We've had the same request from several army support units. They want an unmanned six-wheeled electric carrier that hauls stores out over rough ground and brings a casualty back. It has to carry 600 kg, do 8 km/h and work six hours on a charge at an average of 1.6 kW, on a 48 V system to suit their chargers. Fully loaded, it must turn on the spot, climb a 25° slope for short stretches and hold itself there. Give it 160 mm of ground clearance and a 40° approach angle. It rides on a trailer bed 2.7 m long and 2.1 m wide. Empty, but with its casualty kit, it should weigh a tonne at most. Nobody should have to lift stores higher than 1.1 m to get them aboard.

The casualty (allow 1,500 N) lies flat or sits up to at least 55°, with 600 N on the back support, and comes off with whatever they lie on, without tools. A 5 kg monitor and an 80 mm oxygen bottle travel alongside. Stores are lashed to standard cargo track with 25.4 mm pitch, must not slide overboard, and light kit gets tied at the deck's corners with up to 500 N. It also carries a 1,000 x 320 mm recovery board. It must stop from a button on the machine, from the remote, or if the radio link drops, and a dead one must be towable. Expect rain, mud and hosing.

We'll build about 20 a year. It's an upper-middle product: they'll pay for sound drives and easy repair, not for polish. We're a sheet-metal and welding shop. There's no money for press tools or dies, and our lathes and mills take single pieces, not a whole welded hull.

# The design

**1. What the slope and the turn ask of each side**

The pieces add up to an estimated 1,140 kg, so I size for 1,740 kg loaded, or 17.1 kN. Tyres are 25 x 12-12, radius 318 mm.

- 25° slope, rolling drag 5%: 17.1 x (0.423 + 0.045) = 8.0 kN, or 8.0 x 0.318 / 2 = 1,270 N m a side.
- Turn on the spot, sideways grip 0.7: the four end wheels scrub at 660 mm from the middle axle. That asks (4/6 x 17.1 x 0.7 x 0.66) / 1.514 x 0.318 = 1,110 N m a side, about 1,240 with rolling drag.
- Over a hump, the two middle wheels may carry everything, 8.5 kN each.

**2. Skid steering, no suspension**

To turn it on the spot, steered end wheels would need 41° of lock. A tyre 636 across and 300 wide would then swing about 170 mm further inward, and only 17 mm separates tyre and hull. So the two sides run at different speeds on fixed axles, and soft tyres take the bumps. The price is tyre wear and a hard ride.

**3. Two motors and chains**

Six wheel motors look simpler. On broken ground, though, one wheel may have all of a side's grip, so each motor and reducer would need the full 1,270 N m. That is six large drives instead of two. Chains let one drive a side serve whichever wheel grips.

- A 4 kW, 48 V motor, a 30:1 planetary reducer and 15:25 sprockets give 50:1.
- Peak at the wheels: 35 N m x 50 x 0.9 = 1,570 N m. Rated: 540 N m.
- At 8 km/h the wheels turn at 67 rpm and the motor at 3,340, against 3,400 rated.
- The motor chain, 16B-2, pulls 1,570 / 0.101 = 15.5 kN against a breaking load of 106.
- The long chains, 12B-2, pull at most 17.2 kN in driving, with one end wheel taking everything, against 58. Their fatigue and wear are still to be worked out.

The rated torque only sustains about 8.6°. Steeper climbs are short overloads, watched by the motors' thermistors. With 8 kW in all, 25° is climbed at about 3 km/h.

**4. Chain cases as the hull's backbone**

Each side has a closed case, 232 mm wide inside, between the hull's side and a folded inner wall. It keeps grease in and grit out, and makes a stiff box. The wheel's middle lies 171 mm outside the side plate's inner face, so the hump load asks 8.5 x 0.171 = 1.45 kN m of a 4 mm plate. An 8 mm stiffener from floor to roof on each side of every axle takes it: 52 mm deep, the pair sees about 126 MPa.

We cannot machine a welded hull. The axle rings are therefore faced and bored loose, held round by jig plugs during welding, and only tapped afterwards with a magnetic drill.

**5. Six axle units that come off whole**

A ductile-iron housing with two 30210 taper rollers, back to back, is built on the bench and held by six M12 screws. Hubs sit on a 1:10 taper with key and castle nut.

The middle axle carries three sprockets inboard. Left overhanging, the motor chain would bend its 45 mm seat by 15.5 kN x 128 mm = 1.98 kN m, or 222 MPa reversed at every turn, before counting the keyways. A third bearing in the chain wall puts the sprockets between supports.

A 13-tooth idler on a 20 mm slide tensions each long chain. Two nuts on the case's roof set it through the hatch opening.

**6. Battery low in the middle**

Four 12.8 V, 200 Ah blocks give 10.2 kWh; six hours at 1.6 kW takes 9.6. They lie between the chain cases, in trays on the floor. The electrics sit on an 8 mm aluminium shelf above the drives, which leads the controllers' heat into the hull.

**7. A deck over the wheels, with a closed rail**

The 3 mm steel deck spreads over the tyres, with 37 mm between tyre and lip. Eight outriggers of 40 x 40 x 3 tube carry it. A quarter of the payload at an edge track gives 1.5 kN x 310 mm = 0.46 kN m, about 100 MPa. Posts inside the hull continue that moment, which would otherwise bend the bare side.

Two aluminium hatches open the hull, with three ribs each. The rail's tubes pass through folded brackets, whose tops stand 991 mm above ground.

**8. The casualty comes off as one litter**

Poles, stirrups and stretcher are one unit. Six stirrups drop into forked shoes on the hatches' tracks, and four ball lock pins hold it.

The backrest moves from 0 to 65° on a locking gas spring. With 600 N square to its head end, fully raised, the spring sees 600 x 640 / 99 = 3.9 kN; it locks 7. At 65° the backrest's heel meets a toe on each pivot lug; with the spring alone to end its swing, it would go on to about 93° once the spring is unpinned. The spring's push of 400 N puts at most 400 x 99 / 12.5 = 3.2 kN on the two toes. A table clamped to the bed carries the monitor stand and two bottle hoops. It stands over the thighs: over the chest, it would leave a casualty at 55° only about 75 mm between back pad and table. One clamp sits on the head side of the bed's spar, the other two on the foot side of the second belt.

**9. Stopping, holding and towing**

Two force-guided relays in series feed contactor, brakes and controller enables. Each is held through a contact of the stop button and one of the radio, so the computer's software has no part in that path. Spring-applied brakes give 32 x 50 = 1,600 N m a side; standing on 25° asks 1,150. A T handle in the nose frees both brakes by cable. The motors still turn with the wheels, so it is towed slowly.

Battery and motor cables are 35 mm², in cleats and P-clips. Thin cables pass the deck through glands and are tied along the top rail.

**Making**

- Hull, deck, brackets, hatches, covers: laser cut and folded; no dies. Hull plates are S355, deck halves and rail S235.
- Axles: 42CrMo4, turned, milled and ground.
- Housings: sand cast on a core and turned; 120 a year repay a pattern.
- Beams, outriggers, side posts, spars: sawn tube. Rail: bent tube.
- Stirrups, shoes, clamps: milled aluminium.
- Bought: wheels, chains, sprockets, bearings, motors, reducers, brakes, battery, controllers, track, gas spring.

**Assembly**

1. Weld the hull and deck, tap the rings, paint, set rivet nuts.
2. Fit reducers, pinions and motors, then idlers.
3. Bolt on axle units and hubs; slide on sprockets through the wall windows; thread the chains.
4. Fit third bearings, chain covers and fans.
5. Lower in the battery and strap it down.
6. Fit switches, rear bar, brake release, tracks and rail.
7. Fit the loaded shelf and harness; close the hatches; mount the wheels.
8. Drop in the litter; add bridge and recovery board.

For service, long chains are set from the hatches. Setting a motor chain is a workshop job. The litter must come off before a hatch opens, but charging is done at the tail.

**Check against the brief**

- Payload 600 kg: to be tested. The hatch ribs stop 22 mm short of the deck's edge, and there the 4 mm plate works alone.
- 8 km/h: to be tested. It takes 3,340 of 3,400 rpm on the tyres' free radius, and loaded tyres roll a little less far at each turn. Below a rolling radius of 312 mm it is missed, and the pinion needs a 16th tooth. Six hours: met only on a new battery's full nominal capacity, 6.4 h; cold and age are to be tested. Once they take over 6%, it is missed, and larger blocks are needed.
- 48 V: the blocks give 51.2 V in series. Question to the buyer: do the chargers suit lithium iron phosphate?
- 25° climb: met in torque, 1,270 of 1,570 N m; how long the motors stand it, and how the reducer and its 4 mm wall bear the chain's pull, are to be tested. Turn on the spot: met by calculation on even ground, 1,240 of 1,570; missed in a hollow that frees the middle wheels, 1,110 x 1.5 + 130 = 1,800, which takes stronger drives. Holding: met, 1,600 against 1,150.
- Clearance: 181 mm under the drain plugs on unloaded tyres, so met as long as the load squashes them by less than 21 mm; to be tested. Flush plugs would give 9 mm more. Approach: met, 48°.
- Trailer: met, 2,400 x 1,871 mm over rear bar, brackets and rail links.
- Lift height: met, 991 mm, or 1,045 over the recovery board, but the rail has no gate.
- Stores kept aboard: met for anything taller than the 72 mm gap under the lower rail; flatter things must be lashed, and so must anything under 95 mm on top of a stack, which could pass between the rails, and anything stacked above them. What sliding load the rail and its brackets can stop is to be worked out.
- One tonne: missed, about 1,140 kg. Steel hull, chains and axle units are the price of plain repair. Question to the buyer: will 1,140 kg do? If not, 140 kg must come off, mostly through thinner plate or aluminium in hull and deck, at a higher price and with new strength sums.
- Casualty 1,500 N: to be tested. 600 N on the backrest: met at the lock, 3.9 of 7 kN; the welds in its path are to be tested. Lying flat: the table leaves about 220 mm above the pads, over hips and thighs, and its bottle hoops about 160, near the knees; to be tested. The feet are clear: with the head at the backrest's end, even someone 1.55 m tall has the soles 170 mm beyond the hoops. Sitting up: the backrest reaches 65°. At 55° the table's edge is 392 mm from the back pad, measured level, or 392 x sin 55° = 320 mm square to it, for a big man's trunk of about 300. The legs must lie stretched under the hoops. Whether thick clothing or body armour still fits is to be tested. Removal without tools: met.
- Monitor: the stand is strong enough by calculation, as 5 kg pulling sideways at its top, 49 N x 215 mm, puts 10 MPa on the 101 x 8 mm beside its lower slot; the grip of the table's clamps is to be tested. Bottle: missed. It fits the 82 mm hoops, but nothing stops it sliding out endways, and it could drop on someone. A buckled strap over its foot and shoulder, clear of the valve, must be added to the bridge. The hoops stand 340 mm apart; whether the buyer's bottle is long enough to lie in both is to be checked.
- Cargo track and recovery board: met in pitch, 25.4 mm, and in size, though the board hides part of the right edge track. The pull that the track's M6 screws and the 3 mm deck bear must be calculated.
- Corner lashings of 500 N: the brackets stand them along the vehicle, 500 N x 148 mm giving 9 MPa. Sideways pulls bend the 5 mm plate flat-on; these, and the 3 mm deck at the screws, are to be tested.
- Stops, towing, hosing: to be tested.
- Price: not costed.

**Next**

The model below has none of this yet:

1. Ask the buyer for the bottle's length, and add its strap. Release waits for this.
2. Get the buyer's answer on weight. Until then the hull isn't released either.
3. Lay out the safety board's relays and fuses; so far it is a bare plate with plugs.

design.py (build123d, millimetres) builds the pieces and their assembly, and ends with product, the parts list, where each made piece names the folder of its shop programs. Its other words: bodies: what moves as one, the first standing still; joins: how the copies of a body hold; joints: a tree, each at 0 in the pose drawn; stops: copies that meet at the end of a range; loops: pins that close a linkage; couples: gears, screws, belts and cables; rolls: how it runs on the floor; cables: drawn only; order: each copy with the way it comes from, and how far; show: about six seconds of the product at work; set: formed after fitting; along: threaded on before the wire is fixed; carries: the load of its use; yearly: how many are made in a year; spec: the ratings, loads, sizes and flows of such a product; drives: what moves each axis; tools: tool points with their payload. Part 1 of 5:

FILE: design.py
"""Six-wheeled electric skid-steer carrier with its casualty kit. The tail is at +x, the left side at -y."""
import math
from collections import namedtuple
from functools import cache

from build123d import *


EDGE_BREAK = 0.5  # chamfer on the cut edges that a hand meets, where a plate is too large to tumble

# Deck
DECK_Z = 725  # top face
DECK_X, DECK_Y = 1110, 930  # half length and half width
DECK_T, DECK_BEND = 3, 4  # sheet, inside radius
DECK_LIP = 52  # turned-down edge
DECK_END_Y = 600  # where the corners meet the ends
DECK_FRONT_CORNER, DECK_REAR_CORNER = -865, 930  # where they meet the sides
UNDER_DECK = DECK_Z - DECK_T
SPARE_HOLES = [(-250, 610), (520, 610), (-235, 838), (140, 838), (175, 838), (530, 838)]  # for other mission kits
SPARE_LIP_HOLES = [-250, 140, 175, 530]
LIP_SCREW_Y, LIP_SCREW_Z = [215, 260, 305], 698
GLAND_X, GLAND_Y, BEACON_GLAND_Y = -1050, 60, 130  # in the front of the deck
GLAND_PLATE_X, GLAND_PLATE_L, GLAND_PLATE_W, GLAND_PLATE_T = 1035, 420, 65, 4  # on its rear
GLAND_PLATE_SCREW_Y, REAR_GLAND_Y = (70, 190), 18
BONDED_T = 1  # bonded seal under each nut inside the hull

# Hatches
HATCH_MID = 30  # the gap between the two
HATCH_L, HATCH_W, HATCH_T = 900, 980, 4
HATCH_GAP = 4
HATCH_LAND, HATCH_SEAT = 28, 42  # the rim that lies on the deck, and that with the seal inside it
HATCH_SEAL = 4.5  # closed-cell foam, squeezed to the deck's thickness
HATCH_INSET = 18  # of the screws
HATCH_X = [HATCH_MID + s * (HATCH_L + HATCH_GAP) / 2 for s in (-1, 1)]
HATCH_TOP = DECK_Z + HATCH_T
HATCH_SCREWS = [(k * (HATCH_L / 2 - HATCH_INSET) / 3, s * (HATCH_W / 2 - HATCH_INSET)) for k in range(-3, 4) for s in (-1, 1)]
HATCH_SCREWS += [(s * (HATCH_L / 2 - HATCH_INSET), y) for s in (-1, 1) for y in (-315, -105, 105, 315)]

# What carries the deck
TUBE_WALL, TUBE_CORNER = 3, 6  # of hollow sections
RIB, RIB_L = 40, 880  # under the hatches
RIB_X = (-260, 0, 260)
FRAME_X, FRAME_Y, FRAME_T = 1085, 578, 5  # half length, half width, plate
FRAME_WINDOWS = [(-965, 145, 120, 250), (-985, 450, 160, 200), (988, 145, 56, 250), (1015, 450, 100, 200)]  # middle x, y, length, width
BEAM_W, BEAM_H = 25, 50
BEAM_X = (-880, HATCH_MID, 940)
OUTRIGGER, OUTRIGGER_L = 40, 330
OUTRIGGER_X = (-750, -250, 250, 750)

# Cargo track, as aircraft seat track
TRACK_PITCH = 25.4
TRACK_W, TRACK_H = 34, 13
TRACK_FLOOR, TRACK_SLOT_TOP = 4, 9.5
EDGE_TRACK = (45, 900, 63, range(-30, 31, 10))  # middle x, y, pitches long, pitches that have a screw
DECK_TRACK = (HATCH_MID, 540, 81, range(-35, 36, 10))
KIT_TRACK = (0, 185, 33, range(-15, 16, 10))

# Hull
HULL_Y = 590  # half width
HULL_T, HULL_BEND = 4, 8  # plate and inside radius
FLOOR_Z = 190  # ground clearance
HULL_X = DECK_X - DECK_T
HULL_IN = HULL_Y - HULL_T
HULL_TOP = UNDER_DECK - DECK_BEND
FLOOR_TOP = FLOOR_Z + HULL_T
SIDE_SEAM_Z, SIDE_SEAM_GAP = 528, 1  # each side is two plates, welded on the edge of the chain case's roof
BEAM_L = 2 * HULL_IN
NOSE = [(-HULL_X, HULL_TOP), (-HULL_X, 615), (-1030, 440), (-760, FLOOR_Z)]
TAIL = [(950, FLOOR_Z), (HULL_X, 345), (HULL_X, HULL_TOP)]

# Inside the hull
BULKHEAD_H, BULKHEAD_T = 160, 3
BULKHEAD_X = (-661, 341, 610)  # the last carries the fans
WALL_Y, CASE_TOP = 350, 530  # inner wall and roof of the chain cases
CASE_HIGH = CASE_TOP - HULL_T - FLOOR_TOP
STIFFENER_X, STIFFENER_W, STIFFENER_T = 90, 52, 8  # from floor to roof, on both sides of each axle
SIDE_POST_L = UNDER_DECK - FRAME_T - CASE_TOP  # from that roof to the hatch frame, behind each outrigger
TENON_L, TENON_IN, TENON_PLAY = 20, 30, 0.4  # stiffeners and idler pads stand in slots of floor and roof
WINDOW_L, WINDOW_H = 260, 234  # at the end axles
WINDOW_Z, WINDOW_STEP = 348, 620
COVER_T, COVER_LAP, COVER_H = 3, 35, 18
RIVET_HOLE, RIVET_HEAD, RIVET_HEAD_T = 9, 13, 1.5  # blind rivet nut M6
GASKET_T = 2.2  # closed-cell foam, squeezed until the cover meets the rivet nuts' heads
# No screw lies near the floor, where no tool would fit: a cover's lip keeps its lower edge tight
COVER_SCREWS = [(i * 147, z) for i in (-1, 1) for z in (-92, 21, 134)] + [(0, 134)]
MIDDLE_WINDOW_L, MIDDLE_WINDOW_Z = 250, (207, 450)
SUPPORT_L, SUPPORT_Z, SUPPORT_T, SUPPORT_HOLE = 322, (197, 470), 6, 85  # the plate that shuts it and carries the axle's third bearing
SUPPORT_SCREWS = [(i * 143, z) for i in (-1, 1) for z in (-56, 37, 130)]  # from the axle
WELD_NUT_HOLE = 15  # DIN 929 M12
OIL_HOLE, OIL_HOLE_Y = 70, 495  # in the roof, over the two long chains
BOSS_D, BOSS_H = 40, 16
DRAINS = [(-170, -400), (-170, 400), (760, 0)]  # clear of the chains
SEALING_RING_T = 1.5  # DIN 7603
TOW_PAD_L, TOW_PAD_H, TOW_PAD_T, TOW_PAD_UP = 120, 90, 20, 15

# Nose and tail
TOW_Y, TOW_Z = 425, 650
TAIL_COVER_Y, TAIL_COVER_Z = 465, 440
TAIL_COVER_W, TAIL_COVER_H, TAIL_COVER_T = 230, 160, 4
TAIL_COVER_SCREWS = [(i * (TAIL_COVER_W / 2 - 16), j * (TAIL_COVER_H / 2 - 14)) for i in (-1, 0, 1) for j in (-1, 1)]
GREASE_HOLE_IN = 47  # from a cover's middle; a screw shuts it
BOX_W, BOX_H, BOX_T = 670, 260, 2
BOX_Z, BOX_POST = 510, 40  # middle, and how far it stands off
BOX_SCREWS = [(i * 305, j * 60) for i in (-1, 1) for j in (-1, 1)]
HOOD_Y, HOOD_TOP = 450, 660
HOOD_L, HOOD_H = 92, 120
HOOD_W = {-1: 140, 1: 200}  # left and right
SWITCH_STEP = {-1: 30, 1: 43}  # from the panel's middle
PANEL_H, PANEL_T = 106, 3
PANEL_Z, PANEL_POST = 600, 60
PANEL_SCREWS = {s: [(i * (w / 2 - 18), j * 44) for i in (-1, 1) for j in (-1, 1)] for s, w in HOOD_W.items()}
SWITCH_HOLE = 22.3  # IEC 60947-5-1 panel hole
STOP_TRAVEL = 5
GROMMET_HOLE = 36
ISOLATOR_D, ISOLATOR_L, ISOLATOR_HOLE = 56, 85, 66  # its body reaches into the hull
ISOLATOR_STUDS, BOOT_D, BOOT_L = 30, 26, 30  # two M10 studs with booted lugs
PULL_Y, PULL_Z, PULL_STROKE, PULL_L = -100, 640, 50, 75  # handle in the nose that frees the brakes for towing
BAR, BAR_L = 30, 1180
BAR_X, BAR_Z = 1190, 698  # front face, middle
ARM_W, ARM_H = 46, 30
ARM_Y = (-410, 0, 410)

# Wheels: 25 x 12-12 bar-lug tyres
TYRE_R, TYRE_W = 318, 300
TYRE_Y = 757  # half the track
LUGS, SIDEWALL_RIB = 22, 238
RIM_R, DISC_T = 152, 5
STUDS, STUD_PCD, STUD_HOLE = 5, 114.3, 12.5
AXLE_Z = TYRE_R
MIDDLE_X, AXLE_STEP = 162, 660
AXLE_X = {"front": MIDDLE_X - AXLE_STEP, "middle": MIDDLE_X, "rear": MIDDLE_X + AXLE_STEP}
WINDOW_X = [MIDDLE_X + e * WINDOW_STEP for e in (-1, 1)]

# Axle unit; stations along the axle are measured outward from the face of the hull's ring
RING_D, RING_T, RING_BORE = 212, 19, 110  # faced and bored before welding, tapped in the welded hull
RING_SPIGOT = 204  # sits in the side, flush inside
BOLTS, BOLT_PCD, BOLT_ANGLE = 6, 180, 30
SEAT_Y = HULL_IN + RING_T
BEARING_BORE, BEARING_OD = 50, 90  # ISO 355 taper roller bearing 30210
BEARING_T, CUP_T = 21.75, 17
CUP_SEAT = BEARING_OD - 0.02  # N7
CONE_SEAT = BEARING_BORE + 0.02  # m5
SPIGOT_D = RING_BORE - 0.06
CORE_D = 80
FLANGE_D, FLANGE_T = 210, 16
PAD_D, PAD_T = 150, 19  # cast collar round the barrel
BARREL_ROOT, BARREL_TIP = 120, 114
HOUSING_IN, HOUSING_OUT = -57, 110  # its two ends
CUP_IN, CUP_OUT = -34, 75  # shoulders of the two cups
SEAL_AT, SEAL_T = 99, 10
O_RING_AT = -6
O_GROOVE_W, O_GROOVE_D = 4.15, 105.2  # ISO 3601, for a cord of 3
JOURNAL_D = 60  # under the seals
CONE_SEAT_AT = 70
SHOULDER_AT = CUP_OUT + BEARING_T
NUT_AT = CUP_IN - BEARING_T
THREAD_AT, THREAD_PITCH = -71, 1.5  # for lock nut DIN 981 KM10
TAB_W, TAB_FLOOR = 6, 22.5  # for tab washer DIN 5406 MB10
JOURNAL_END, HUB_AT = 120, 128
TAPER_D, TAPER_L, TAPER = 50, 54, 1 / 10  # DIN 1448 shaft end with key and castle nut
HUB_KEY_W, HUB_KEY_H, HUB_KEY_L = 12, 8, 40  # DIN 6885 A
HUB_KEY_FLOOR, HUB_KEY_AT = 18.6, HUB_AT + TAPER_L / 2
HUB_D, HUB_T, HUB_L = 150, 15, 55
PILOT_D = 70  # centres the rim
HUB_THREAD, HUB_PITCH, HUB_WASHER_T = 30, 2, 4
CASTLE_D, CASTLE_H, CASTLE_SLOT = 42, 24, 15.6  # DIN 979 M30 x 2
CASTLE_AT = HUB_AT + HUB_L + HUB_WASHER_T
SPLIT_PIN_AT, SPLIT_PIN_HOLE, AXLE_TIP = 206, 6.3, 215
SPROCKET_BORE, SPROCKET_L, MOTOR_SPROCKET_L = 45, 46, 72
SPROCKET_SEAT = SPROCKET_BORE - 0.03
AXLE_END, MIDDLE_AXLE_END = THREAD_AT - 2 * SPROCKET_L + 1, -315
CIRCLIP_AT = THREAD_AT - 2 * SPROCKET_L - MOTOR_SPROCKET_L
CIRCLIP_T, CIRCLIP_SLOT, CIRCLIP_GROOVE = 1.75, 1.85, 42.5  # DIN 471 45
PLANES = [THREAD_AT - SPROCKET_L / 2, THREAD_AT - 1.5 * SPROCKET_L, CIRCLIP_AT + MOTOR_SPROCKET_L / 2]  # rear, front and motor chain
KEY_W, KEY_H = 14, 9  # DIN 6885 B, two opposite each other
KEYSEAT_END = THREAD_AT - 3
KEY_L = {"front": 45, "middle": 140, "rear": 36}  # each is shut in by its seat's ends, or by spacer and end washer
KEY_AT = {end: (AXLE_END - 1 + long / 2 if end == "front" else KEYSEAT_END - (KEY_W + long) / 2) for end, long in KEY_L.items()}
KEYSEAT_FROM, MIDDLE_KEYSEAT_FROM = AXLE_END - 1 - KEY_W / 2, KEYSEAT_END - KEY_L["middle"] - KEY_W
KEY_FLOOR = 17  # from the axis
SPACER_D, SPACER_BORE = 60, SPROCKET_BORE + 0.1
END_WASHER_T = 6
END_TAP = 26  # depth of the M12
UNIT_SIDE, UNIT_FLANGE_T, UNIT_RING_D, UNIT_RING_Z = 137, 18, 56.8, (3, 52.2)  # flanged bearing unit UCF209
UNIT_BOLTS = [(i * 52.5, j * 52.5) for i in (-1, 1) for j in (-1, 1)]
UNIT_GRUB_Z, UNIT_GRUB_ANGLES = 44.2, (30, 150)

# Chain drive, greased and shut in its cases
Chain = namedtuple("Chain", "pitch roller rows tooth plate gap width")
LONG_CHAIN = Chain(19.05, 12.07, 19.46, 10.8, 16.1, 11.68, 38.8)  # ISO 606 12B-2, 58 kN
MOTOR_CHAIN = Chain(25.4, 15.88, 31.88, 15.8, 21, 17.02, 68)  # ISO 606 16B-2, 106 kN
AXLE_TEETH, IDLER_TEETH, MOTOR_TEETH, PINION_TEETH = 30, 13, 25, 15
MOTOR_LINKS, LONG_LINKS = 44, 100
IDLER_STEP = AXLE_STEP - 138  # from the middle axle
IDLER_BORE, IDLER_RING_D, IDLER_W = 20, 30, 36
IDLER_PAD_T = 12
POST_D, POST_TAP = 40, 18
SLIDE_W, SLIDE_T, SLIDE_HOLE = 80, 20, IDLER_BORE + 0.5
SLIDE_SCREWS = [(x, z) for x in (-22, 22) for z in (-140, -58)]  # from the idler; they lie between the chain's two runs
SLIDE_SLACK, SLIDE_TAKE_UP = 5, 31  # to join the chain; to take up one pitch of wear
SLIDE_Y = HULL_IN - IDLER_PAD_T - SLIDE_T
GUIDE_D, GUIDE_L, GUIDE_FLANGE_D, GUIDE_FLANGE_T = 16, SLIDE_T + 0.3, 28, 4  # bushes on which the slide runs
DRAW_AT, DRAW_L, DRAW_HOLE = 12, 160, 11  # the M10 rod that draws it up through the roof
DRAW_Y = SLIDE_Y - DRAW_AT
DRAW_PAD_L, DRAW_PAD_W, DRAW_PAD_T = 60, 40, 12
POST_L = [SLIDE_Y - (SEAT_Y + plane + IDLER_W / 2) for plane in PLANES[:2]]

# Drive unit
RATIO = 30
REDUCER_L, REDUCER_NOSE, REDUCER_NOSE_L = 112, 100, 18
REDUCER_FLANGE = (232, 150, 14)
REDUCER_BOLTS = [(i * 102, j * 55) for i in (-1, 1) for j in (-1, 1)]
REDUCER_SLACK, REDUCER_TAKE_UP = 2, 12  # to join the chain; to take up 2% of wear
NUT_PLATE_T = 12
JACK_W, JACK_H, JACK_L = 20, 30, 30  # block of the screw that sets it
JACK_X, JACK_Y, JACK_SCREW_L = MIDDLE_X + MIDDLE_WINDOW_L / 2 + 4, WALL_Y + HULL_T + JACK_W / 2, 70
OUTPUT_END = SEAT_Y + PLANES[2] + MOTOR_SPROCKET_L / 2 - WALL_Y - 1
MOTOR_D, MOTOR_L = 190, 140
MOTOR_FLANGE, MOTOR_FLANGE_T = 180, 12
MOTOR_KEY_W, INPUT_KEYWAY_W = 7.96, 8.1  # DIN 6885 sliding fit 8 h9 in D10, at its limits: the motor goes in blind and must seat on its flange
MOTOR_BOLTS = [(i * 76, j * 76) for i in (-1, 1) for j in (-1, 1)]
MOTOR_POST_Y, MOTOR_POST_Z, PHASE_STEP = 165, 122, 32  # its three terminals
BRAKE_D, BRAKE_L, BRAKE_FLANGE_T, BRAKE_DISC_T = 148, 64, 9, 10
BRAKE_BOLTS = [(66 * math.cos(math.radians(a)), 66 * math.sin(math.radians(a))) for a in (30, 150, 270)]
YOKE_AT, YOKE_R, YOKE_ARM, YOKE_TILT = 44, 79, 180, 8  # its hand release
ENCODER_D, ENCODER_L, ENCODER_SCREW = 64, 15, 40
MOTOR_Y = WALL_Y - REDUCER_L
BRAKE_Y = MOTOR_Y - MOTOR_L
ENCODER_Y = BRAKE_Y - BRAKE_L
FAN_SIDE, FAN_T, FAN_BORE, FAN_HUB = 120, 38, 116, 54
FAN_Y = MOTOR_Y - MOTOR_L / 2
FAN_SCREWS = [(i * 52.5, j * 52.5) for i in (-1, 1) for j in (-1, 1)]

# Battery
BLOCK_L, BLOCK_W, BLOCK_H = 522, 240, 218
POLE_Y, POLE_H = 200, 18
TRAY_X = (-408, 90)
TRAY_H, TRAY_T, TRAY_PLAY = 30, 2, 12  # a foam liner takes up the play
TRAY_NOTCH_L, TRAY_NOTCH_H = 150, 14  # lets the middle axle's sprockets by
TRAY_L, TRAY_W = [size + 2 * TRAY_T + TRAY_PLAY for size in (2 * BLOCK_W, BLOCK_L)]
MAT_T, LINER_T = 5, 10
BLOCK_Z = FLOOR_TOP + TRAY_T + MAT_T
STRAP_W, STRAP_T = 100, 3
STRAP_BOLT_Y = 298
STRAP_PAD_T, STRAP_GAP, STRAP_PAD_Y = 6, 4, 225  # foam, free and squeezed
STRAP_H = BLOCK_Z + BLOCK_H + STRAP_GAP - FLOOR_TOP - BOSS_H
STRAP_TOP = FLOOR_TOP + BOSS_H + STRAP_H + STRAP_T

# Electrics
SHELF_X = (260, 880)
SHELF_Y, SHELF_T = 420, 8
SHELF_TOP = CASE_TOP + SHELF_T
SHELF_SCREWS = [(x, s * 405) for x in (290, 580, 862) for s in (-1, 1)]
FOOT_L, FOOT_T, TERMINAL_H = 16, 4, 12  # of the units on the shelf
MOUNT_H = 15
MOUNTS = [(i * 45, j * 95) for i in (-1, 1) for j in (-1, 1)]
CASE_X, CASE_Z = 730, SHELF_TOP + MOUNT_H  # the board's case
CASE_L, CASE_W, CASE_H = 130, 290, 45
CASE_T = 2
LID_SCREW_X, LID_SCREW_Z = 40, 33
BOARD_L, BOARD_W, BOARD_T = 110, 260, 1.6
BOARD_Z = 10
BOARD_HOLES = [(i * 32, y) for i in (-1, 1) for y in (-122, -39, 39, 122)]
PLUG_L, PLUG_W, PLUG_H = 12, 22, 22
PLUG_X, PLUG_STEP = 47, 26
PLUG_Y = [k * PLUG_STEP for k in range(-4, 5)]
ENTRY_W, ENTRY_SILL = 240, 17  # the notches for the cables
ENTRY_Z = BOARD_Z + BOARD_T + 16
POWER_D, CHARGE_D, LEAD_D, SIGNAL_D = 11, 7, 4, 6  # 35, 10 and 2.5 mm2 single core; screened multicore
PAIR_GAP = 1  # between two cables in one grommet
BOWDEN_D = 8
CLEAT_L, CLEAT_W, CLEAT_H, CLEAT_SCREW = 150, 22, 15, 65  # round each motor's phases

# Rubber-lined P-clips: size, x and y of the bundle, its heading (the screw lies to its right), height of the post
Clip = namedtuple("Clip", "size x y heading post")
CLIP_SCREW, CLIP_SOLE, CLIP_LEGS = {8: 14, 12: 15, 15: 16}, 2.8, 2.2
LANE_Y, CHARGE_LANE_Y, ISOLATOR_Y = 444, 411, HOOD_Y + SWITCH_STEP[1]
SHELF_CLIPS = {"to isolator": [Clip(12, 310, 378, -90, 100)], "from isolator": [Clip(12, 294, 220, -90, 120)],
               "right plus": [Clip(12, 375, 66, 52, 120)], "right minus": [Clip(12, 360, 100, 77, 100)],
               "returns": [Clip(12, 255, y, 90, 60) for y in (-70, 66)], "charge return": [Clip(8, 256, 360, 90, 60)],
               "converter": [Clip(8, 600, 335, 0, 100)]}
ROOF_CLIPS = {"left front": [Clip(12, x, -LANE_Y, 180, 0) for x in (420, 120, -180, -480, -780)],
              "right front": [Clip(12, x, LANE_Y, 0, 0) for x in (420, 120, -180, -480, -780)],
              "charge": [Clip(15, x, CHARGE_LANE_Y, 180, 60) for x in (460, 660, 860)],
              "to isolator": [Clip(12, x, ISOLATOR_Y - ISOLATOR_STUDS / 2, 180, 60) for x in (540, 820)]}
STRAP_CLIPS = {"minus": Clip(12, 0, 0, 0, 0), "release": Clip(8, 0, PULL_Y, 0, 0)}

# Rail
TOP_RAIL = (48.3, 958, 1148, 1010)  # tube, height, x of the end, x where it passes the corner bracket
LOW_RAIL = (42.4, 818, 1080, 945)
INSET = {-1: 75, 1: 0}  # the front corners are cut further back than the rear ones
RAIL_Y = 906
RAIL_WALL = 2.6
RAIL_BEND, RAIL_ANGLE = 150, 56
RAIL_JOINT = 48  # the butt weld, along the tube from the corner bracket
RAIL_PLAY = 0.3  # in the brackets
BRACKET_T, BRACKET_BEND = 5, 6
CORNER_Y, END_Y = 795, 280  # planes of the brackets
FOOT_Y = 30  # from a bracket to its screws
CORNER_FOOT, CORNER_SCREW_X = (850, 950), (865, 893)
END_FOOT, END_SCREW_X = (975, 1065), (995, 1043)
LINK_X, LINK_W = (-362, 454), 44
BRACKET_EYE = (TOP_RAIL[3] - 40, TOP_RAIL[1] - 85)  # lashing hole with a boss in each corner bracket
EYE_HOLE, EYE_BOSS_D, EYE_BOSS_L = 16, 25, 12
RAIL_CABLE = (TOP_RAIL[2] - 34, TOP_RAIL[1] - 21)
RAIL_CABLE_HOLE = 20
TIE_Y = {-1: (320, 365), 1: (415, 490)}
TIE_AT, PAD_AT = 150, 88  # along the tube from the corner bracket
PAD_L, PAD_W, PAD_SHEET, PAD_OUT = 130, 70, 4, 20
SENSOR_L, SENSOR_W, SENSOR_H = 110, 60, 18
SENSOR_SCREW_X = (-85, -40)
BEACON_IN, BEACON_TAB_T = 32, 15
BEACON_X, BEACON_Y, BEACON_Z = BEACON_IN - TOP_RAIL[2], -428, 1165
BEACON_SEAT = TOP_RAIL[1] + TOP_RAIL[0] / 2 + BEACON_TAB_T
BEACON_POST_D, BEACON_POST_L = 18, round(BEACON_Z - BEACON_SEAT)
BEACON_THREAD = 15

# Recovery board, strapped to the right rail
RAMP_L, RAMP_H, RAMP_T = 1000, 320, 14
RAMP_X, RAMP_Y = -30, RAIL_Y - LINK_W
RAMP_STRAP_X = (-440, 440)

# Litter poles
LITTER_D, LITTER_WALL = 35, 3
LITTER_X, LITTER_Y, LITTER_Z = (-1050, 880), 235, 840
SLEEVE_D, SLEEVE_L = 40, 70
POLE_BORE = LITTER_D + 0.6  # of what slides onto a coated pole
CLAMP_T, STIRRUP_T = 12, 20
STIRRUP_X, STIRRUP_W = (-655, 190, 495), 60
SHOE_L, SHOE_W, SHOE_T, SHOE_SCREW = 100, 30, 20, 38  # forks on the tracks, into which the stirrups drop
SHOE_Z, SHOE_PLAY = HATCH_TOP + TRACK_H, 1
LOCK_PIN_Y, LOCK_PIN_HOLE, LOCK_PIN_GRIP = 215, 8.1, 50  # ball lock pins through the four end stirrups
STIRRUP_HOLE = 10  # wide, so that all four pins find their way
POLE_SCREW_L, POLE_HOLE = 45, 6.2  # a set screw passes the near wall and presses on the far one
LITTER_POST_X, LITTER_POST_Y = (-520, -80, 570), 190

# Stretcher
BED_TUBE, BED_WALL, BED_BEND = 25, 2, 60
BED_Z, BED_T = 950, 3
BED_LINE = [(-920, 0), (-920, 95), (-620, 235), (540, 235), (845, 95), (845, 0)]
BED_TOP = BED_Z - BED_TUBE / 2
BED_UNDER = BED_TOP - BED_T
PIVOT_X, PIVOT_H = -225, 14
PIVOT_Z = BED_TOP + PIVOT_H
BACK_ANGLE, BACK_MAX = 51, 65
BACK_L, BACK_SHOULDER, BACK_HEEL = 640, 370, 10  # from the pivot
BACK_Y, BACK_TIP_Y = 212, 85
BACK_T, BACK_RELIEF = 3, 12  # sheet; from the cheeks to the taper
CHEEK_FACES = [s * y for s in (-1, 1) for y in (BACK_Y - BACK_T, BACK_Y)]
LUG_Y, LUG_SCREW_X = BACK_Y - BACK_T - 0.5 - CLAMP_T / 2, (-20, -45)
PIN_HOLE, PIVOT_PIN_L, ANCHOR_PIN_L, LEVER_PIN_L = 8.2, 16, 30, 40  # shoulder screws ISO 7379 8
STRUT_OPEN, STRUT_STROKE, STRUT_D = 433, 150, 28  # lockable gas spring 10/28, from eye to eye
STRUT_GUIDE = 216  # from the tube's eye
EYE_W, RELEASE_W, STRUT_SOCKET = 10, 20, 28  # its two ends, and the release cable's place
LEVER, FORK_T, FORK_PLAY = 135, 8, 2
LEVER_SLOT = (-215, 35)  # in the bed, from the pivot
ANCHOR_DROP, ANCHOR_L = 20, 16  # from its pin to the bed, and to the bed's rib
SPAR_W, SPAR_H = 50, 25  # tubes across backrest and bed
BACK_SPAR_X, BACK_SPAR_L, BED_SPAR_L = -85, 2 * (BACK_Y - 2 * BACK_T), 470
GRIP_X, GRIP_L, GRIP_H, GRIP_SCREW, GRIP_STROKE = -545, 50, 18, 18, 12  # release handle under the head end
HAND_HOLE_X, HAND_HOLE_L, HAND_HOLE_W, HAND_HOLE_R = GRIP_X - 75, 100, 110, 25  # in the bed under that handle, from the pivot
SEAT_LINE = [(-155, 220), (535, 220), (828, 85)]
SEAT_FOAM_H, BACK_FOAM_H = 75, 50
PAD_EDGE, PAD_CORNER = 12, 30
CLOTH_T = 1
TAPE_W, TAPE_T, TAPE_Y = 50, 3.5, 60  # hook-and-loop tape under the pads
SEAT_TAPE, BACK_TAPE = (320, 900), (-300, 540)  # middle x, length
SEAT_H, BACK_PAD_H = [TAPE_T + 2 * CLOTH_T + foam for foam in (SEAT_FOAM_H, BACK_FOAM_H)]
SEAM_X, SEAM_Y, SEAM_L, SEAM_R = -380, 50, 340, 3  # quilting of the back pad
BELT_X = (-120, 265)
BELT_W, BELT_T = 48, 1.5
BUCKLE_Y, BUCKLE_L, BUCKLE_SOLE = -20, 80, 2
HEAD_STRAP_AT = -SEAM_X

# Equipment bridge
LEG_X = {-1: (120, 340), 1: (320,)}  # two legs on the left, one on the right; clear of the bed's spar and the belts
LEG_L, LEG_W = 50, 25
LEG_Y, LEG_Z = 230 + LEG_W / 2, 979
LEG_SCREW_Z = (992, 1013)
LEG_NUT_T = 8
JAW_L, JAW_Y, JAW_Z = 40, (228, 270), (920, 1025)
JAW_SCREW_Y = 235
TABLE_X, TABLE_Y = (50, 390), 262  # over the thighs, so that the casualty can sit up
TABLE_Z, TABLE_T = 1240, 10
THUMB_SCREWS = [(150, -175), (275, -175), (75, -65), (360, 45)]  # hold instruments on the table
GUSSET, GUSSET_T = 40, 5
HOOP_D, HOOP_BORE = 122, 82
HOOP_X, HOOP_Y = 452, (-150, 190)
HOOP_SCREW_X, HOOP_TAB_T = 366, 15
MAST_AT = (345, -215)
MAST_L, MAST_W, MAST_H = 80, 40, 370
MAST_KNOB_Z = 155
MAST_DRAIN_D, MAST_DRAIN_X = 10, 20  # in the table, from the mast's middle
STAND_AT = (300, 228)
STAND_L, STAND_H, STAND_T = 150, 260, 8


# ---------------------------------------------------------------- shapes that many pieces use

UP = (Align.CENTER, Align.CENTER, Align.MIN)
DOWN = (Align.CENTER, Align.CENTER, Align.MAX)


def polar(r, degrees):
    return r * math.cos(math.radians(degrees)), r * math.sin(math.radians(degrees))


def outline(*points):
    """A polygon; a third number rounds that corner."""
    with BuildSketch() as sketch:
        Polygon(*[p[:2] for p in points], align=None)
        for x, y, r in [p for p in points if len(p) > 2]:
            fillet(sketch.vertices().sort_by_distance((x, y, 0))[0], r)
    return sketch.sketch


def both_sides(half):
    """Points of one side, followed by their mirror images."""
    return half + [(p[0], -p[1], *p[2:]) for p in reversed(half)]


def left_and_right(points):
    """Points (y, z) of an end plate, on both sides of the middle."""
    return [(s * y, z) for y, z in points for s in (-1, 1)]


def shifted(points, t):
    """The line that runs t to the left of an open line."""
    ways = [(Vector(b) - Vector(a)).normalized() for a, b in zip(points, points[1:])]
    lefts = [Vector(-w.Y, w.X) for w in [ways[0], *ways, ways[-1]]]
    return [tuple(Vector(p) + (a + b) * (t / (1 + a.dot(b))))[:2] for p, a, b in zip(points, lefts, lefts[1:])]


def folded(points, t, r):
    """Section of a folded strip, t thick to the left of the line, with inside radius r."""
    line, other = list(points), shifted(points, t)
    for k in range(1, len(points) - 1):
        left = (Vector(points[k]) - Vector(points[k - 1])).cross(Vector(points[k + 1]) - Vector(points[k])).Z > 0
        line[k], other[k] = (*line[k], r + t * left), (*other[k], r + t * (not left))
    return outline(*line, *reversed(other))


def lip(a, b, t, r, high, ears=(0, 0)):
    """A flange folded up from the edge a to b of a plate that lies on z = 0, to the left of that edge. Ears close the corners."""
    way = Vector(b) - Vector(a)
    out = Vector(way.Y, -way.X).normalized()
    with BuildPart() as flange:
        with BuildSketch(Plane(a, x_dir=out, z_dir=-way)):
            add(folded([(-1, 0), (r + t, 0), (r + t, high)], t, r))
        extrude(amount=-way.length)
        if any(ears):
            with BuildSketch(Plane(Vector(a) + out * r, x_dir=way, z_dir=out)):
                Polygon((-ears[0], r + t + 1), (way.length + ears[1], r + t + 1), (way.length + ears[1], high),
                        (-ears[0], high), align=None)
            extrude(amount=t)
    return flange.part


def tray(length, width, high, t):
    """A four-sided tray on z = 0, folded at a radius of one thickness."""
    x, y = length / 2 - 2 * t, width / 2 - 2 * t
    with BuildPart() as pan:
        Box(2 * x, 2 * y, t, align=UP)
        for a, b in (((1 - x, -y), (x - 1, -y)), ((x, 1 - y), (x, y - 1)), ((x - 1, y), (1 - x, y)), ((-x, y - 1), (-x, 1 - y))):
            add(lip(a, b, t, t, high))
    return pan.part


def turned(*profile):
    """A round body about z from (radius, z) points."""
    with BuildPart() as body:
        with BuildSketch(Plane.XZ):
            add(outline(*profile))
        revolve(axis=Axis.Z)
    return body.part


def plate(length, width, t, corner, holes=(), hole=6.6, window=None):
    """A flat plate with round corners, screw holes and perhaps a window."""
    with BuildPart() as flat:
        with BuildSketch():
            RectangleRounded(length, width, corner)
            if window:
                RectangleRounded(*window, mode=Mode.SUBTRACT)
            if holes:
                with Locations(*holes):
                    Circle(hole / 2, mode=Mode.SUBTRACT)
        extrude(amount=t)
    return flat.part


def edges_broken(blank, handled):
    """A laser-cut piece with a chamfer on the edges that a hand meets; handled picks them from the blank."""
    with BuildPart() as piece:
        add(blank)
        chamfer(handled(piece.part), EDGE_BREAK)
    return piece.part


def rims(flat):
    """The outline of a flat plate, on both faces."""
    faces = flat.faces().sort_by(Axis.Z)
    return faces[0].outer_wire().edges() + faces[-1].outer_wire().edges()


def box_tube(w, h, wall, length, corner=0):
    """Rectangular hollow section along z from 0; steel sections have round corners."""
    with BuildPart() as tube:
        with BuildSketch():
            for inset, mode in ((0, Mode.ADD), (wall, Mode.SUBTRACT)):
                if corner:
                    RectangleRounded(w - 2 * inset, h - 2 * inset, corner - inset, mode=mode)
                else:
                    Rectangle(w - 2 * inset, h - 2 * inset, mode=mode)
        extrude(amount=length)
    return tube.part


def bent_tube(points, d, wall, radius):
    with BuildPart() as tube:
        with BuildLine() as path:
            FilletPolyline(*points, radius=radius)
        with BuildSketch(Plane(points[0], z_dir=Vector(points[1]) - Vector(points[0]))):
            Circle(d / 2)
            Circle(d / 2 - wall, mode=Mode.SUBTRACT)
        sweep(path=path.wire())
    return tube.part


def other_hand(piece):
    with BuildPart() as mirrored:
        add(piece)
        mirror(about=Plane.XZ, mode=Mode.REPLACE)
    return mirrored.part


def at(point, z=(0, 0, 1), x=None):
    """A place whose z axis points along z."""
    return Plane(point, x_dir=x or ((0, 1, 0) if abs(z[0]) > 0.9 else (1, 0, 0)), z_dir=z).location


def across(y):
    """The lengthwise upright plane at y; its normal is -y."""
    return Plane.XZ.offset(-y)


# ---------------------------------------------------------------- chain runs

def pitch_radius(chain, teeth):
    return chain.pitch / 2 / math.sin(math.pi / teeth)


def chain_path(chain, wheels):
    """Wheels (x, z, teeth), clockwise. For each: where the chain arrives, the pitches on it, where the next straight run
    starts, its heading and its pitches."""
    radii, runs = [pitch_radius(chain, w[2]) for w in wheels], []
    for k, a in enumerate(wheels):
        n = (k + 1) % len(wheels)
        far, rise = math.dist(a[:2], wheels[n][:2]), radii[n] - radii[k]
        heading = math.degrees(math.atan2(wheels[n][1] - a[1], wheels[n][0] - a[0]) + math.asin(rise / far))
        runs.append((Vector(a[:2]) + Vector(polar(radii[k], heading + 90)), heading, math.sqrt(far ** 2 - rise ** 2) / chain.pitch))
    return [(runs[k - 1][1] + 90, (runs[k - 1][1] - runs[k][1]) % 360 / 360 * w[2], *runs[k]) for k, w in enumerate(wheels)]


def tensioned(chain, wheels_at, links, slack, tight):
    """The setting at which a chain of so many links is just taut."""
    for _ in range(40):
        setting = (slack + tight) / 2
        if sum(p[1] + p[4] for p in chain_path(chain, wheels_at(setting))) > links:
            tight = setting
        else:
            slack = setting
    return round(setting, 2)


def chain_pins(chain, wheels, links):
    """The pins' places, and each wheel's angle; the first wheel has a tooth gap at its top."""
    path, pins, angles, gone = chain_path(chain, wheels), [], [], 0
    first = (path[0][0] - 90) * wheels[0][2] / 360 % 1
    for (x, z, teeth), (arrives, wrap, start, heading, run) in zip(wheels, path):
        ahead = [first + k - gone for k in range(links) if first + k >= gone]
        angles.append(arrives - ahead[0] * 360 / teeth)
        pins += [Vector(x, z) + Vector(polar(pitch_radius(chain, teeth), arrives - s * 360 / teeth)) for s in ahead if s < wrap]
        pins += [start + Vector(polar((s - wrap) * chain.pitch, heading)) for s in ahead if wrap <= s < wrap + run]
        gone += wrap + run
    return pins, angles


def motor_loop(far):
    return [(0, 0, MOTOR_TEETH), (far, 0, PINION_TEETH)]


def long_loop(high):
    return [(0, 0, AXLE_TEETH), (IDLER_STEP, high, IDLER_TEETH), (AXLE_STEP, 0, AXLE_TEETH)]


MOTOR_STEP = tensioned(MOTOR_CHAIN, motor_loop, MOTOR_LINKS, 250, 400)
IDLER_RISE = tensioned(LONG_CHAIN, long_loop, LONG_LINKS, 60, 160)
MOTOR_X, IDLER_Z = MIDDLE_X + MOTOR_STEP, AXLE_Z + IDLER_RISE
MOTOR_PINS, (_, PINION_ANGLE) = chain_pins(MOTOR_CHAIN, motor_loop(MOTOR_STEP), MOTOR_LINKS)
LONG_PINS, (_, IDLER_ANGLE, END_ANGLE) = chain_pins(LONG_CHAIN, long_loop(IDLER_RISE), LONG_LINKS)
IDLER_X = [MIDDLE_X + e * IDLER_STEP for e in (-1, 1)]
STIFFENERS_X = [x + e * STIFFENER_X for x in AXLE_X.values() for e in (-1, 1)]

# Units on the shelf: middle x, y, turn, (length, width, height), terminals
CONTROLLER = (170, 150, 60), {"B-": (-64, -50), "U": (-PHASE_STEP, -50), "V": (0, -50), "W": (PHASE_STEP, -50), "B+": (64, -50),
                              "encoder": (16, 50), "thermistor": (-16, 50), "bus": (-50, 50)}
UNITS = {
    "Motor controller": ([(MOTOR_X, -315, 180), (MOTOR_X, 315, 0)], *CONTROLLER),
    "Main fuse": ([(310, 150, 0)], (40, 110, 34), {"in": (0, 35), "out": (0, -35)}),
    "Branch fuses": ([(310, 290, 0)], (40, 110, 30),
                     {"charge in": (10, -35), "charge out": (10, 35), "converter in": (-10, -35), "converter out": (-10, 35)}),
    "Contactor": ([(315, 0, 0)], (66, 76, 60), {"in": (-14, 22), "out": (-14, -22), "coil": (20, 0)}),
    "Battery monitor": ([(310, -170, 0)], (56, 120, 40), {"in": (-10, -42), "out": (-10, 42), "bus": (16, 0)}),
    "Converter": ([(750, 345, 0)], (160, 90, 45), {"in": (-55, 0), "out": (55, 0)}),
    "Radio": ([(750, 230, 0)], (120, 80, 35), {"bus": (35, 15), "stop": (35, -15), "aerial": (-35, 0)}),
    "Computer": ([(750, -280, 0)], (180, 150, 60), {"bus": (60, 40)}),
}


def unit_holes(size):
    """Two screws, at opposite corners of a unit's foot."""
    return [(s * (size[0] + FOOT_L) / 2, s * (size[1] / 2 - 12)) for s in (-1, 1)]


def on_shelf(spot, point, z=0):
    """Where a point of a unit lies in the vehicle."""
    return tuple(Vector(spot[0], spot[1], SHELF_TOP + z) + Vector(point).rotate(Axis.Z, spot[2]))


def track_holes(track):
    return [(track[0] + k * TRACK_PITCH, track[1]) for k in track[3]]


def clip_screw(clip):
    """Where a P-clip's screw lies in plan."""
    return tuple(round(v, 1) for v in Vector(clip.x, clip.y) + Vector(polar(CLIP_SCREW[clip.size], clip.heading - 90)))[:2]


def clip_screws(runs):
    return [clip_screw(clip) for run in runs.values() for clip in run]


END_HOLES = [(e * x, END_Y + FOOT_Y) for x in END_SCREW_X for e in (-1, 1)]
CORNER_HOLES = [(e * (x - inset), CORNER_Y + FOOT_Y) for x in CORNER_SCREW_X for e, inset in INSET.items()]
GLAND_HOLES = [(GLAND_X, GLAND_Y), (GLAND_X, BEACON_GLAND_Y)]
REAR_GLAND_HOLES = [(GLAND_PLATE_X, REAR_GLAND_Y)]
GLAND_PLATE_HOLES = [(GLAND_PLATE_X, y) for y in GLAND_PLATE_SCREW_Y]
CLEAT_HOLES = [(MOTOR_X + e * CLEAT_SCREW, s * MOTOR_POST_Y) for e in (-1, 1) for s in (-1, 1)]


# ---------------------------------------------------------------- hull and deck

def side_plate(low, high):
    """The part of the hull's side that lies between two heights."""
    corners = [(-HULL_X + 5, UNDER_DECK), NOSE[0], *[(*p, HULL_BEND + HULL_T) for p in NOSE[1:] + TAIL[:-1]],
               TAIL[-1], (HULL_X - 5, UNDER_DECK)]
    with BuildPart() as side:
        with BuildSketch():
            add(outline(*corners))
            with Locations((0, (low + high) / 2)):
                Rectangle(2 * DECK_X, high - low, mode=Mode.INTERSECT)
            with Locations(*[(x, AXLE_Z) for x in AXLE_X.values()]):
                Circle((RING_SPIGOT + TENON_PLAY) / 2, mode=Mode.SUBTRACT)
        extrude(amount=HULL_T)
    return side.part


def hull_side_blank():
    return side_plate(0, SIDE_SEAM_Z - SIDE_SEAM_GAP / 2)


def upper_side_blank():
    return side_plate(SIDE_SEAM_Z + SIDE_SEAM_GAP / 2, DECK_Z)


def side_edges(side):
    """Along nose, floor and tail; the others lie in the seam and under the deck."""
    return [edge for edge in rims(side) if edge.center().Y < HULL_TOP and abs(edge.center().Y - SIDE_SEAM_Z) > SIDE_SEAM_GAP]


def make_hull_side():
    return edges_broken(hull_side_blank(), side_edges)


def make_upper_side():
    return edges_broken(upper_side_blank(), side_edges)


def tenon_slots(s):
    """Side s of floor or roof, in plan: slots for the stiffeners, and notches in the edge for the idler pads."""
    with BuildSketch() as slots:
        with Locations(*[(x, s * (HULL_IN - TENON_IN)) for x in STIFFENERS_X]):
            Rectangle(STIFFENER_T + TENON_PLAY, TENON_L + TENON_PLAY)
        with Locations(*[(x, s * HULL_IN) for x in IDLER_X]):
            Rectangle(TENON_L + TENON_PLAY, 2 * IDLER_PAD_T + TENON_PLAY)
    return slots.sketch


def make_nose_plate():
    with BuildPart() as nose:
        with BuildSketch(Plane.XZ):
            add(folded([*NOSE, (BULKHEAD_X[0], FLOOR_Z)], HULL_T, HULL_BEND))
        extrude(amount=HULL_IN, both=True)
        with BuildSketch(Plane.YZ.offset(-HULL_X)):
            with Locations((-TOW_Y, TOW_Z), (TOW_Y, TOW_Z)):
                Circle(17 / 2)
            with Locations((PULL_Y, PULL_Z)):
                Circle(16.5 / 2)
        extrude(amount=HULL_T, mode=Mode.SUBTRACT)
    return nose.part


def make_floor_plate():
    bolted = [(y, BOX_Z + z) for y, z in BOX_SCREWS] + left_and_right([(y, LIP_SCREW_Z) for y in LIP_SCREW_Y])
    bolted += [(s * HOOD_Y + y, PANEL_Z + z) for s, holes in PANEL_SCREWS.items() for y, z in holes]
    with BuildPart() as floor:
        with BuildSketch(Plane.XZ):
            add(folded([(BULKHEAD_X[0], FLOOR_Z), *TAIL], HULL_T, HULL_BEND))
        extrude(amount=HULL_IN, both=True)
        with BuildSketch(Plane.XY.offset(FLOOR_Z)):
            with Locations(*DRAINS):
                Circle(13 / 2)
            add([tenon_slots(s) for s in (-1, 1)])
        extrude(amount=HULL_T, mode=Mode.SUBTRACT)
        with BuildSketch(Plane.YZ.offset(HULL_X)):
            with Locations(*bolted):
                Circle(6.6 / 2)
            with Locations(*left_and_right([(TAIL_COVER_Y + y, TAIL_COVER_Z + z) for y, z in TAIL_COVER_SCREWS])):
                Circle(RIVET_HOLE / 2)
            with Locations((0, BOX_Z)):
                Circle(12 / 2)  # M12 x 1.5 for the breather
            with Locations(*[(s * HOOD_Y + k * apart, PANEL_Z) for s, apart in SWITCH_STEP.items() for k in (-1, 1)]):
                Circle(GROMMET_HOLE / 2)
            with Locations((ISOLATOR_Y, PANEL_Z)):
                Circle(ISOLATOR_HOLE / 2)
            with Locations(*left_and_right([(TAIL_COVER_Y, TAIL_COVER_Z)])):
                RectangleRounded(TAIL_COVER_W - 60, TAIL_COVER_H - 56, 12)  # hand holes into the chain cases
        extrude(amount=-HULL_T, mode=Mode.SUBTRACT)
    return floor.part


def chain_wall(s):
    """Wall and roof of the chain case of side s, drawn as the right one."""
    inner, knee = shifted(NOSE + TAIL, HULL_T), CASE_TOP - HULL_T - HULL_BEND
    (xa, za), (xb, zb) = inner[1:3]
    front, rear = xa + (xb - xa) * (za - knee + 1) / (za - zb), HULL_X - HULL_T
    with BuildPart() as wall:
        with BuildSketch(across(WALL_Y)):
            add(outline((front, knee - 1), *[(*p, HULL_BEND + 1) for p in inner[2:-1]], (rear, knee - 1)))
            with Locations(*[(x, WINDOW_Z) for x in WINDOW_X]):
                RectangleRounded(WINDOW_L, WINDOW_H, 15, mode=Mode.SUBTRACT)
                with Locations(*COVER_SCREWS):
                    Circle(RIVET_HOLE / 2, mode=Mode.SUBTRACT)
            with Locations((MIDDLE_X, sum(MIDDLE_WINDOW_Z) / 2)):
                RectangleRounded(MIDDLE_WINDOW_L, MIDDLE_WINDOW_Z[1] - MIDDLE_WINDOW_Z[0], 15, mode=Mode.SUBTRACT)
            with Locations((MIDDLE_X, AXLE_Z)), Locations(*SUPPORT_SCREWS):
                Circle(WELD_NUT_HOLE / 2, mode=Mode.SUBTRACT)
            with Locations((MOTOR_X + (REDUCER_TAKE_UP - REDUCER_SLACK) / 2, AXLE_Z)):
                SlotCenterToCenter(REDUCER_SLACK + REDUCER_TAKE_UP, REDUCER_NOSE + 1, mode=Mode.SUBTRACT)
                with Locations(*REDUCER_BOLTS):
                    SlotCenterToCenter(REDUCER_SLACK + REDUCER_TAKE_UP, 13, mode=Mode.SUBTRACT)
        extrude(amount=-HULL_T)
        with BuildSketch(Plane.YZ.offset(front)):
            add(folded([(HULL_IN, CASE_TOP), (WALL_Y, CASE_TOP), (WALL_Y, knee - 1)], HULL_T, HULL_BEND))
        extrude(amount=rear - front)
        with BuildSketch(Plane.XY.offset(CASE_TOP)):
            add(tenon_slots(1))
            for d, holes in ((4, SHELF_SCREWS), (6, clip_screws(ROOF_CLIPS))):  # M4, M6
                with Locations(*[(x, s * y) for x, y in holes if s * y > 0]):
                    Circle(d / 2)
            with Locations(*[(x, DRAW_Y) for x in IDLER_X]):
                Circle(DRAW_HOLE / 2 + 1)
            with Locations((MIDDLE_X, OIL_HOLE_Y)):
                Circle(OIL_HOLE / 2)
        extrude(amount=-HULL_T, mode=Mode.SUBTRACT)
    return wall.part


def make_right_chain_wall():
    return chain_wall(1)


def make_left_chain_wall():
    return other_hand(chain_wall(-1))


def bulkhead_outline():
    """With a limber hole in the middle of its foot."""
    return outline(*[(s * x, z) for s in (1, -1) for x, z in [(12, 12), (20, 0), (WALL_Y, 0), (WALL_Y, BULKHEAD_H)][::s]])


def make_bulkhead():
    with BuildPart() as bulkhead:
        with BuildSketch():
            add(bulkhead_outline())
            with Locations((0, BULKHEAD_H / 2)), GridLocations(220, 0, 3, 1):
                Circle(45, mode=Mode.SUBTRACT)
        extrude(amount=BULKHEAD_T)
    return bulkhead.part


def make_fan_bulkhead():
    with BuildPart() as bulkhead:
        with BuildSketch():
            add(bulkhead_outline())
            with Locations((-FAN_Y, BULKHEAD_H / 2), (FAN_Y, BULKHEAD_H / 2)):
                Circle(FAN_BORE / 2, mode=Mode.SUBTRACT)
                with Locations(*FAN_SCREWS):
                    Circle(4 / 2, mode=Mode.SUBTRACT)  # M4
        extrude(amount=BULKHEAD_T)
    return bulkhead.part


def make_axle_ring():
    with BuildPart() as ring:
        add(turned((RING_BORE / 2, -RING_T), (RING_SPIGOT / 2 - 0.5, -RING_T), (RING_SPIGOT / 2, 0.5 - RING_T), (RING_SPIGOT / 2, HULL_T - RING_T),
                   (RING_D / 2, HULL_T - RING_T), (RING_D / 2, 0), (RING_BORE / 2 + 1, 0), (RING_BORE / 2, -1)))
        with PolarLocations(BOLT_PCD / 2, BOLTS, BOLT_ANGLE):
            Hole(12 / 2)  # M12
    return ring.part


def make_stiffener():
    """Takes the wheel's and the chains' moments off the hull's side; x points inboard, and the clipped corners pass its seams."""
    with BuildPart() as stiffener:
        with BuildSketch():
            add(outline(*both_sides([(0, CASE_HIGH / 2 - 8), (8, CASE_HIGH / 2), (STIFFENER_W, CASE_HIGH / 2)])))
            with Locations((TENON_IN, 0)):
                Rectangle(TENON_L, CASE_HIGH + 2 * HULL_T)
        extrude(amount=STIFFENER_T / 2, both=True)
    return stiffener.part

def make_idler_pad():
    """Stands from floor to roof; its origin lies on the idler's axis."""
    with BuildPart() as pad:
        with BuildSketch():
            with Locations((0, FLOOR_TOP + CASE_HIGH / 2 - IDLER_Z)):
                RectangleRounded(SLIDE_W, CASE_HIGH, 4)
                Rectangle(TENON_L, CASE_HIGH + 2 * HULL_T)
            with Locations(*SLIDE_SCREWS):
                Circle(10 / 2, mode=Mode.SUBTRACT)  # M10
        extrude(amount=IDLER_PAD_T)
    return pad.part


def make_draw_pad():
    """Lies on the roof against the hull's side, at +y, and bears the draw rod's nuts."""
    with BuildPart() as pad:
        with Locations((0, HULL_IN - DRAW_Y - DRAW_PAD_L / 2)):
            Box(DRAW_PAD_W, DRAW_PAD_L, DRAW_PAD_T, align=UP)
        Hole(DRAW_HOLE / 2)
    return pad.part


def make_jack_block():
    with BuildPart() as block:
        Box(JACK_W, JACK_H, JACK_L, align=UP)
        Hole(10 / 2)  # M10
    return block.part


def make_tow_pad():
    with BuildPart() as pad:
        Box(TOW_PAD_L, TOW_PAD_H, TOW_PAD_T, align=UP)
        with Locations((0, -TOW_PAD_UP)):
            Hole(16 / 2)  # M16
    return pad.part


def make_weld_boss():
    return turned((6, 0), (BOSS_D / 2, 0), (BOSS_D / 2, BOSS_H - 1), (BOSS_D / 2 - 1, BOSS_H), (6, BOSS_H))  # M12


def make_drain_boss():
    """Water on the floor reaches the plug's hole through the cross hole."""
    with BuildPart() as boss:
        add(make_weld_boss())
        with Locations(at((0, 0, 4.5), (1, 0, 0))):
            Hole(6 / 2)
    return boss.part


def make_hatch_frame():
    with BuildPart() as frame:
        with BuildSketch():
            RectangleRounded(2 * FRAME_X, 2 * FRAME_Y, 20)
            with Locations(*[(x, 0) for x in HATCH_X]):
                RectangleRounded(HATCH_L - 2 * HATCH_SEAT, HATCH_W - 2 * HATCH_SEAT, 20, mode=Mode.SUBTRACT)
                with Locations(*HATCH_SCREWS):
                    Circle(5 / 2, mode=Mode.SUBTRACT)  # M5
            for d, holes in ((6.6, track_holes(DECK_TRACK)), (9, END_HOLES), (18, REAR_GLAND_HOLES),
                             (6, GLAND_PLATE_HOLES), (16, GLAND_HOLES)):  # the last are M6 and M16 x 1.5
                with Locations(*both_sides(holes)):
                    Circle(d / 2, mode=Mode.SUBTRACT)
            for x, y, length, width in FRAME_WINDOWS:
                with Locations((x, -y), (x, y)):
                    RectangleRounded(length, width, 20, mode=Mode.SUBTRACT)
        extrude(amount=FRAME_T)
    return frame.part


def make_cross_beam():
    return box_tube(BEAM_W, BEAM_H, TUBE_WALL, BEAM_L, TUBE_CORNER)


def make_outrigger():
    return box_tube(OUTRIGGER, OUTRIGGER, TUBE_WALL, OUTRIGGER_L, TUBE_CORNER)


def make_side_post():
    """Takes an outrigger's moment off the hull's side, wall behind wall; its top breathes beside the hatch frame's edge."""
    return box_tube(OUTRIGGER, OUTRIGGER, TUBE_WALL, SIDE_POST_L, TUBE_CORNER)


@cache
def deck_blank():
    """The left half as cut and folded. Lies upside down, with its top face on z = 0."""
    edge = [(DECK_X, 0), (DECK_X, DECK_END_Y), (DECK_REAR_CORNER, DECK_Y), (DECK_FRONT_CORNER, DECK_Y), (-DECK_X, DECK_END_Y), (-DECK_X, 0)]
    flat = [Vector(p) for p in shifted(edge, DECK_BEND + DECK_T)]
    with BuildPart() as deck:
        with BuildSketch():
            Polygon(*flat, align=None)
            with Locations(*[(x, 0) for x in HATCH_X]):
                RectangleRounded(HATCH_L - 2 * HATCH_LAND, HATCH_W - 2 * HATCH_LAND, 12, mode=Mode.SUBTRACT)
                with Locations(*HATCH_SCREWS):
                    Circle(6 / 2, mode=Mode.SUBTRACT)
            for d, holes in ((6.6, track_holes(EDGE_TRACK) + track_holes(DECK_TRACK) + GLAND_PLATE_HOLES), (16.5, GLAND_HOLES),
                             (18, REAR_GLAND_HOLES), (9, END_HOLES + CORNER_HOLES + SPARE_HOLES)):
                with Locations(*holes):
                    Circle(d / 2, mode=Mode.SUBTRACT)
        extrude(amount=DECK_T)
        for k, (a, b) in enumerate(zip(flat, flat[1:])):
            way, first, last = (b - a).normalized(), k == 0, k == len(flat) - 2
            add(lip(a + way * (not first), b - way * (not last), DECK_T, DECK_BEND, DECK_LIP, (1.8 * (not first), 1.8 * (not last))))
        with Locations(*[at((DECK_X, y, DECK_Z - LIP_SCREW_Z), (1, 0, 0)) for y in LIP_SCREW_Y],
                       *[at((x, DECK_Y, DECK_LIP / 2), (0, 1, 0)) for x in SPARE_LIP_HOLES]):
            Hole(7 / 2, DECK_T)
    return deck.part


def lip_edges(deck):
    """Inside and outside, along the lip's free edge."""
    return [edge for edge in deck.edges().group_by(Axis.Z)[-1] if edge.length > 2 * DECK_T]


@cache
def make_left_deck():
    return edges_broken(deck_blank(), lip_edges)


def make_right_deck():
    return other_hand(make_left_deck())


def gland_plate_blank():
    with BuildPart() as cover:
        add(plate(GLAND_PLATE_W, GLAND_PLATE_L, GLAND_PLATE_T, 5, both_sides([(0, y) for y in GLAND_PLATE_SCREW_Y])))
        with GridLocations(0, 2 * REAR_GLAND_Y, 1, 2):
            Hole(16 / 2)  # M16 x 1.5
    return cover.part


def make_gland_plate():
    return edges_broken(gland_plate_blank(), rims)


def hatch_blank():
    with BuildPart() as hatch:
        add(plate(HATCH_L, HATCH_W, HATCH_T, 10, both_sides(track_holes(KIT_TRACK))))
        with Locations(*[(x, y, HATCH_T) for x, y in HATCH_SCREWS]):
            CounterSinkHole(5.5 / 2, 11.2 / 2, counter_sink_angle=90)
    return hatch.part


def make_hatch():
    return edges_broken(hatch_blank(), rims)


def make_hatch_rib():
    return box_tube(RIB, RIB, TUBE_WALL, RIB_L)


def make_hatch_gasket():
    inside = HATCH_L - 2 * HATCH_SEAT, HATCH_W - 2 * HATCH_SEAT, 20
    return plate(HATCH_L - 2 * HATCH_LAND - 1, HATCH_W - 2 * HATCH_LAND - 1, HATCH_SEAL, 12, window=inside)


def make_chain_cover():
    with BuildPart() as cover:
        add(tray(WINDOW_L + 2 * COVER_LAP, WINDOW_H + 2 * COVER_LAP, COVER_H, COVER_T))
        with Locations(*COVER_SCREWS):
            Hole(6.6 / 2)
    return cover.part


def make_chain_cover_gasket():
    lap = COVER_LAP - 2 * COVER_T
    return plate(WINDOW_L + 2 * lap, WINDOW_H + 2 * lap, GASKET_T, 6, COVER_SCREWS, RIVET_HEAD + 0.5, (WINDOW_L, WINDOW_H, 15))


def make_tail_cover():
    with BuildPart() as cover:
        add(plate(TAIL_COVER_W, TAIL_COVER_H, TAIL_COVER_T, 8, TAIL_COVER_SCREWS))
        with Locations((-GREASE_HOLE_IN, 0)):
            Hole(6 / 2)  # M6
    return cover.part


def make_tail_cover_gasket():
    return plate(TAIL_COVER_W, TAIL_COVER_H, GASKET_T, 8, TAIL_COVER_SCREWS, RIVET_HEAD + 0.5, (TAIL_COVER_W - 60, TAIL_COVER_H - 56, 12))


def make_rear_box():
    with BuildPart() as box:
        add(tray(BOX_W, BOX_H, BOX_POST + BOX_T - 0.5, BOX_T))
        with Locations(*BOX_SCREWS):
            Hole(7 / 2)
    return box.part


def switch_hood(side):
    half = HOOD_W[side] / 2
    with BuildPart() as hood:
        with BuildSketch():
            add(folded([(half, -HOOD_H), (half, 0), (-half, 0), (-half, -HOOD_H)], DECK_T, DECK_BEND))
        extrude(amount=HOOD_L)
    return hood.part


def switch_panel(side):
    with BuildPart() as panel:
        add(plate(HOOD_W[side] - 12, PANEL_H, PANEL_T, 6, PANEL_SCREWS[side]))
        with GridLocations(2 * SWITCH_STEP[side], 0, 2, 1):
            Hole(SWITCH_HOLE / 2)
    return panel.part


def make_bar_arm():
    """A channel from the deck's edge; the bar is screwed to the end of its floor, at z = 0."""
    reach, half = BAR_X - DECK_X, ARM_W / 2
    with BuildPart() as arm:
        with BuildSketch(Plane.YZ):
            add(folded([(-half, ARM_H), (-half, -DECK_T), (half, -DECK_T), (half, ARM_H)], DECK_T, DECK_BEND))
        extrude(amount=reach)
        with BuildSketch():
            flat = half - DECK_T - DECK_BEND - 1
            add(outline(*both_sides([(reach, flat), (reach + BAR - 2, flat, 5)])))
            with Locations((reach + BAR / 2, 0)):
                Circle(7 / 2, mode=Mode.SUBTRACT)
        extrude(amount=-DECK_T)
    return arm.part
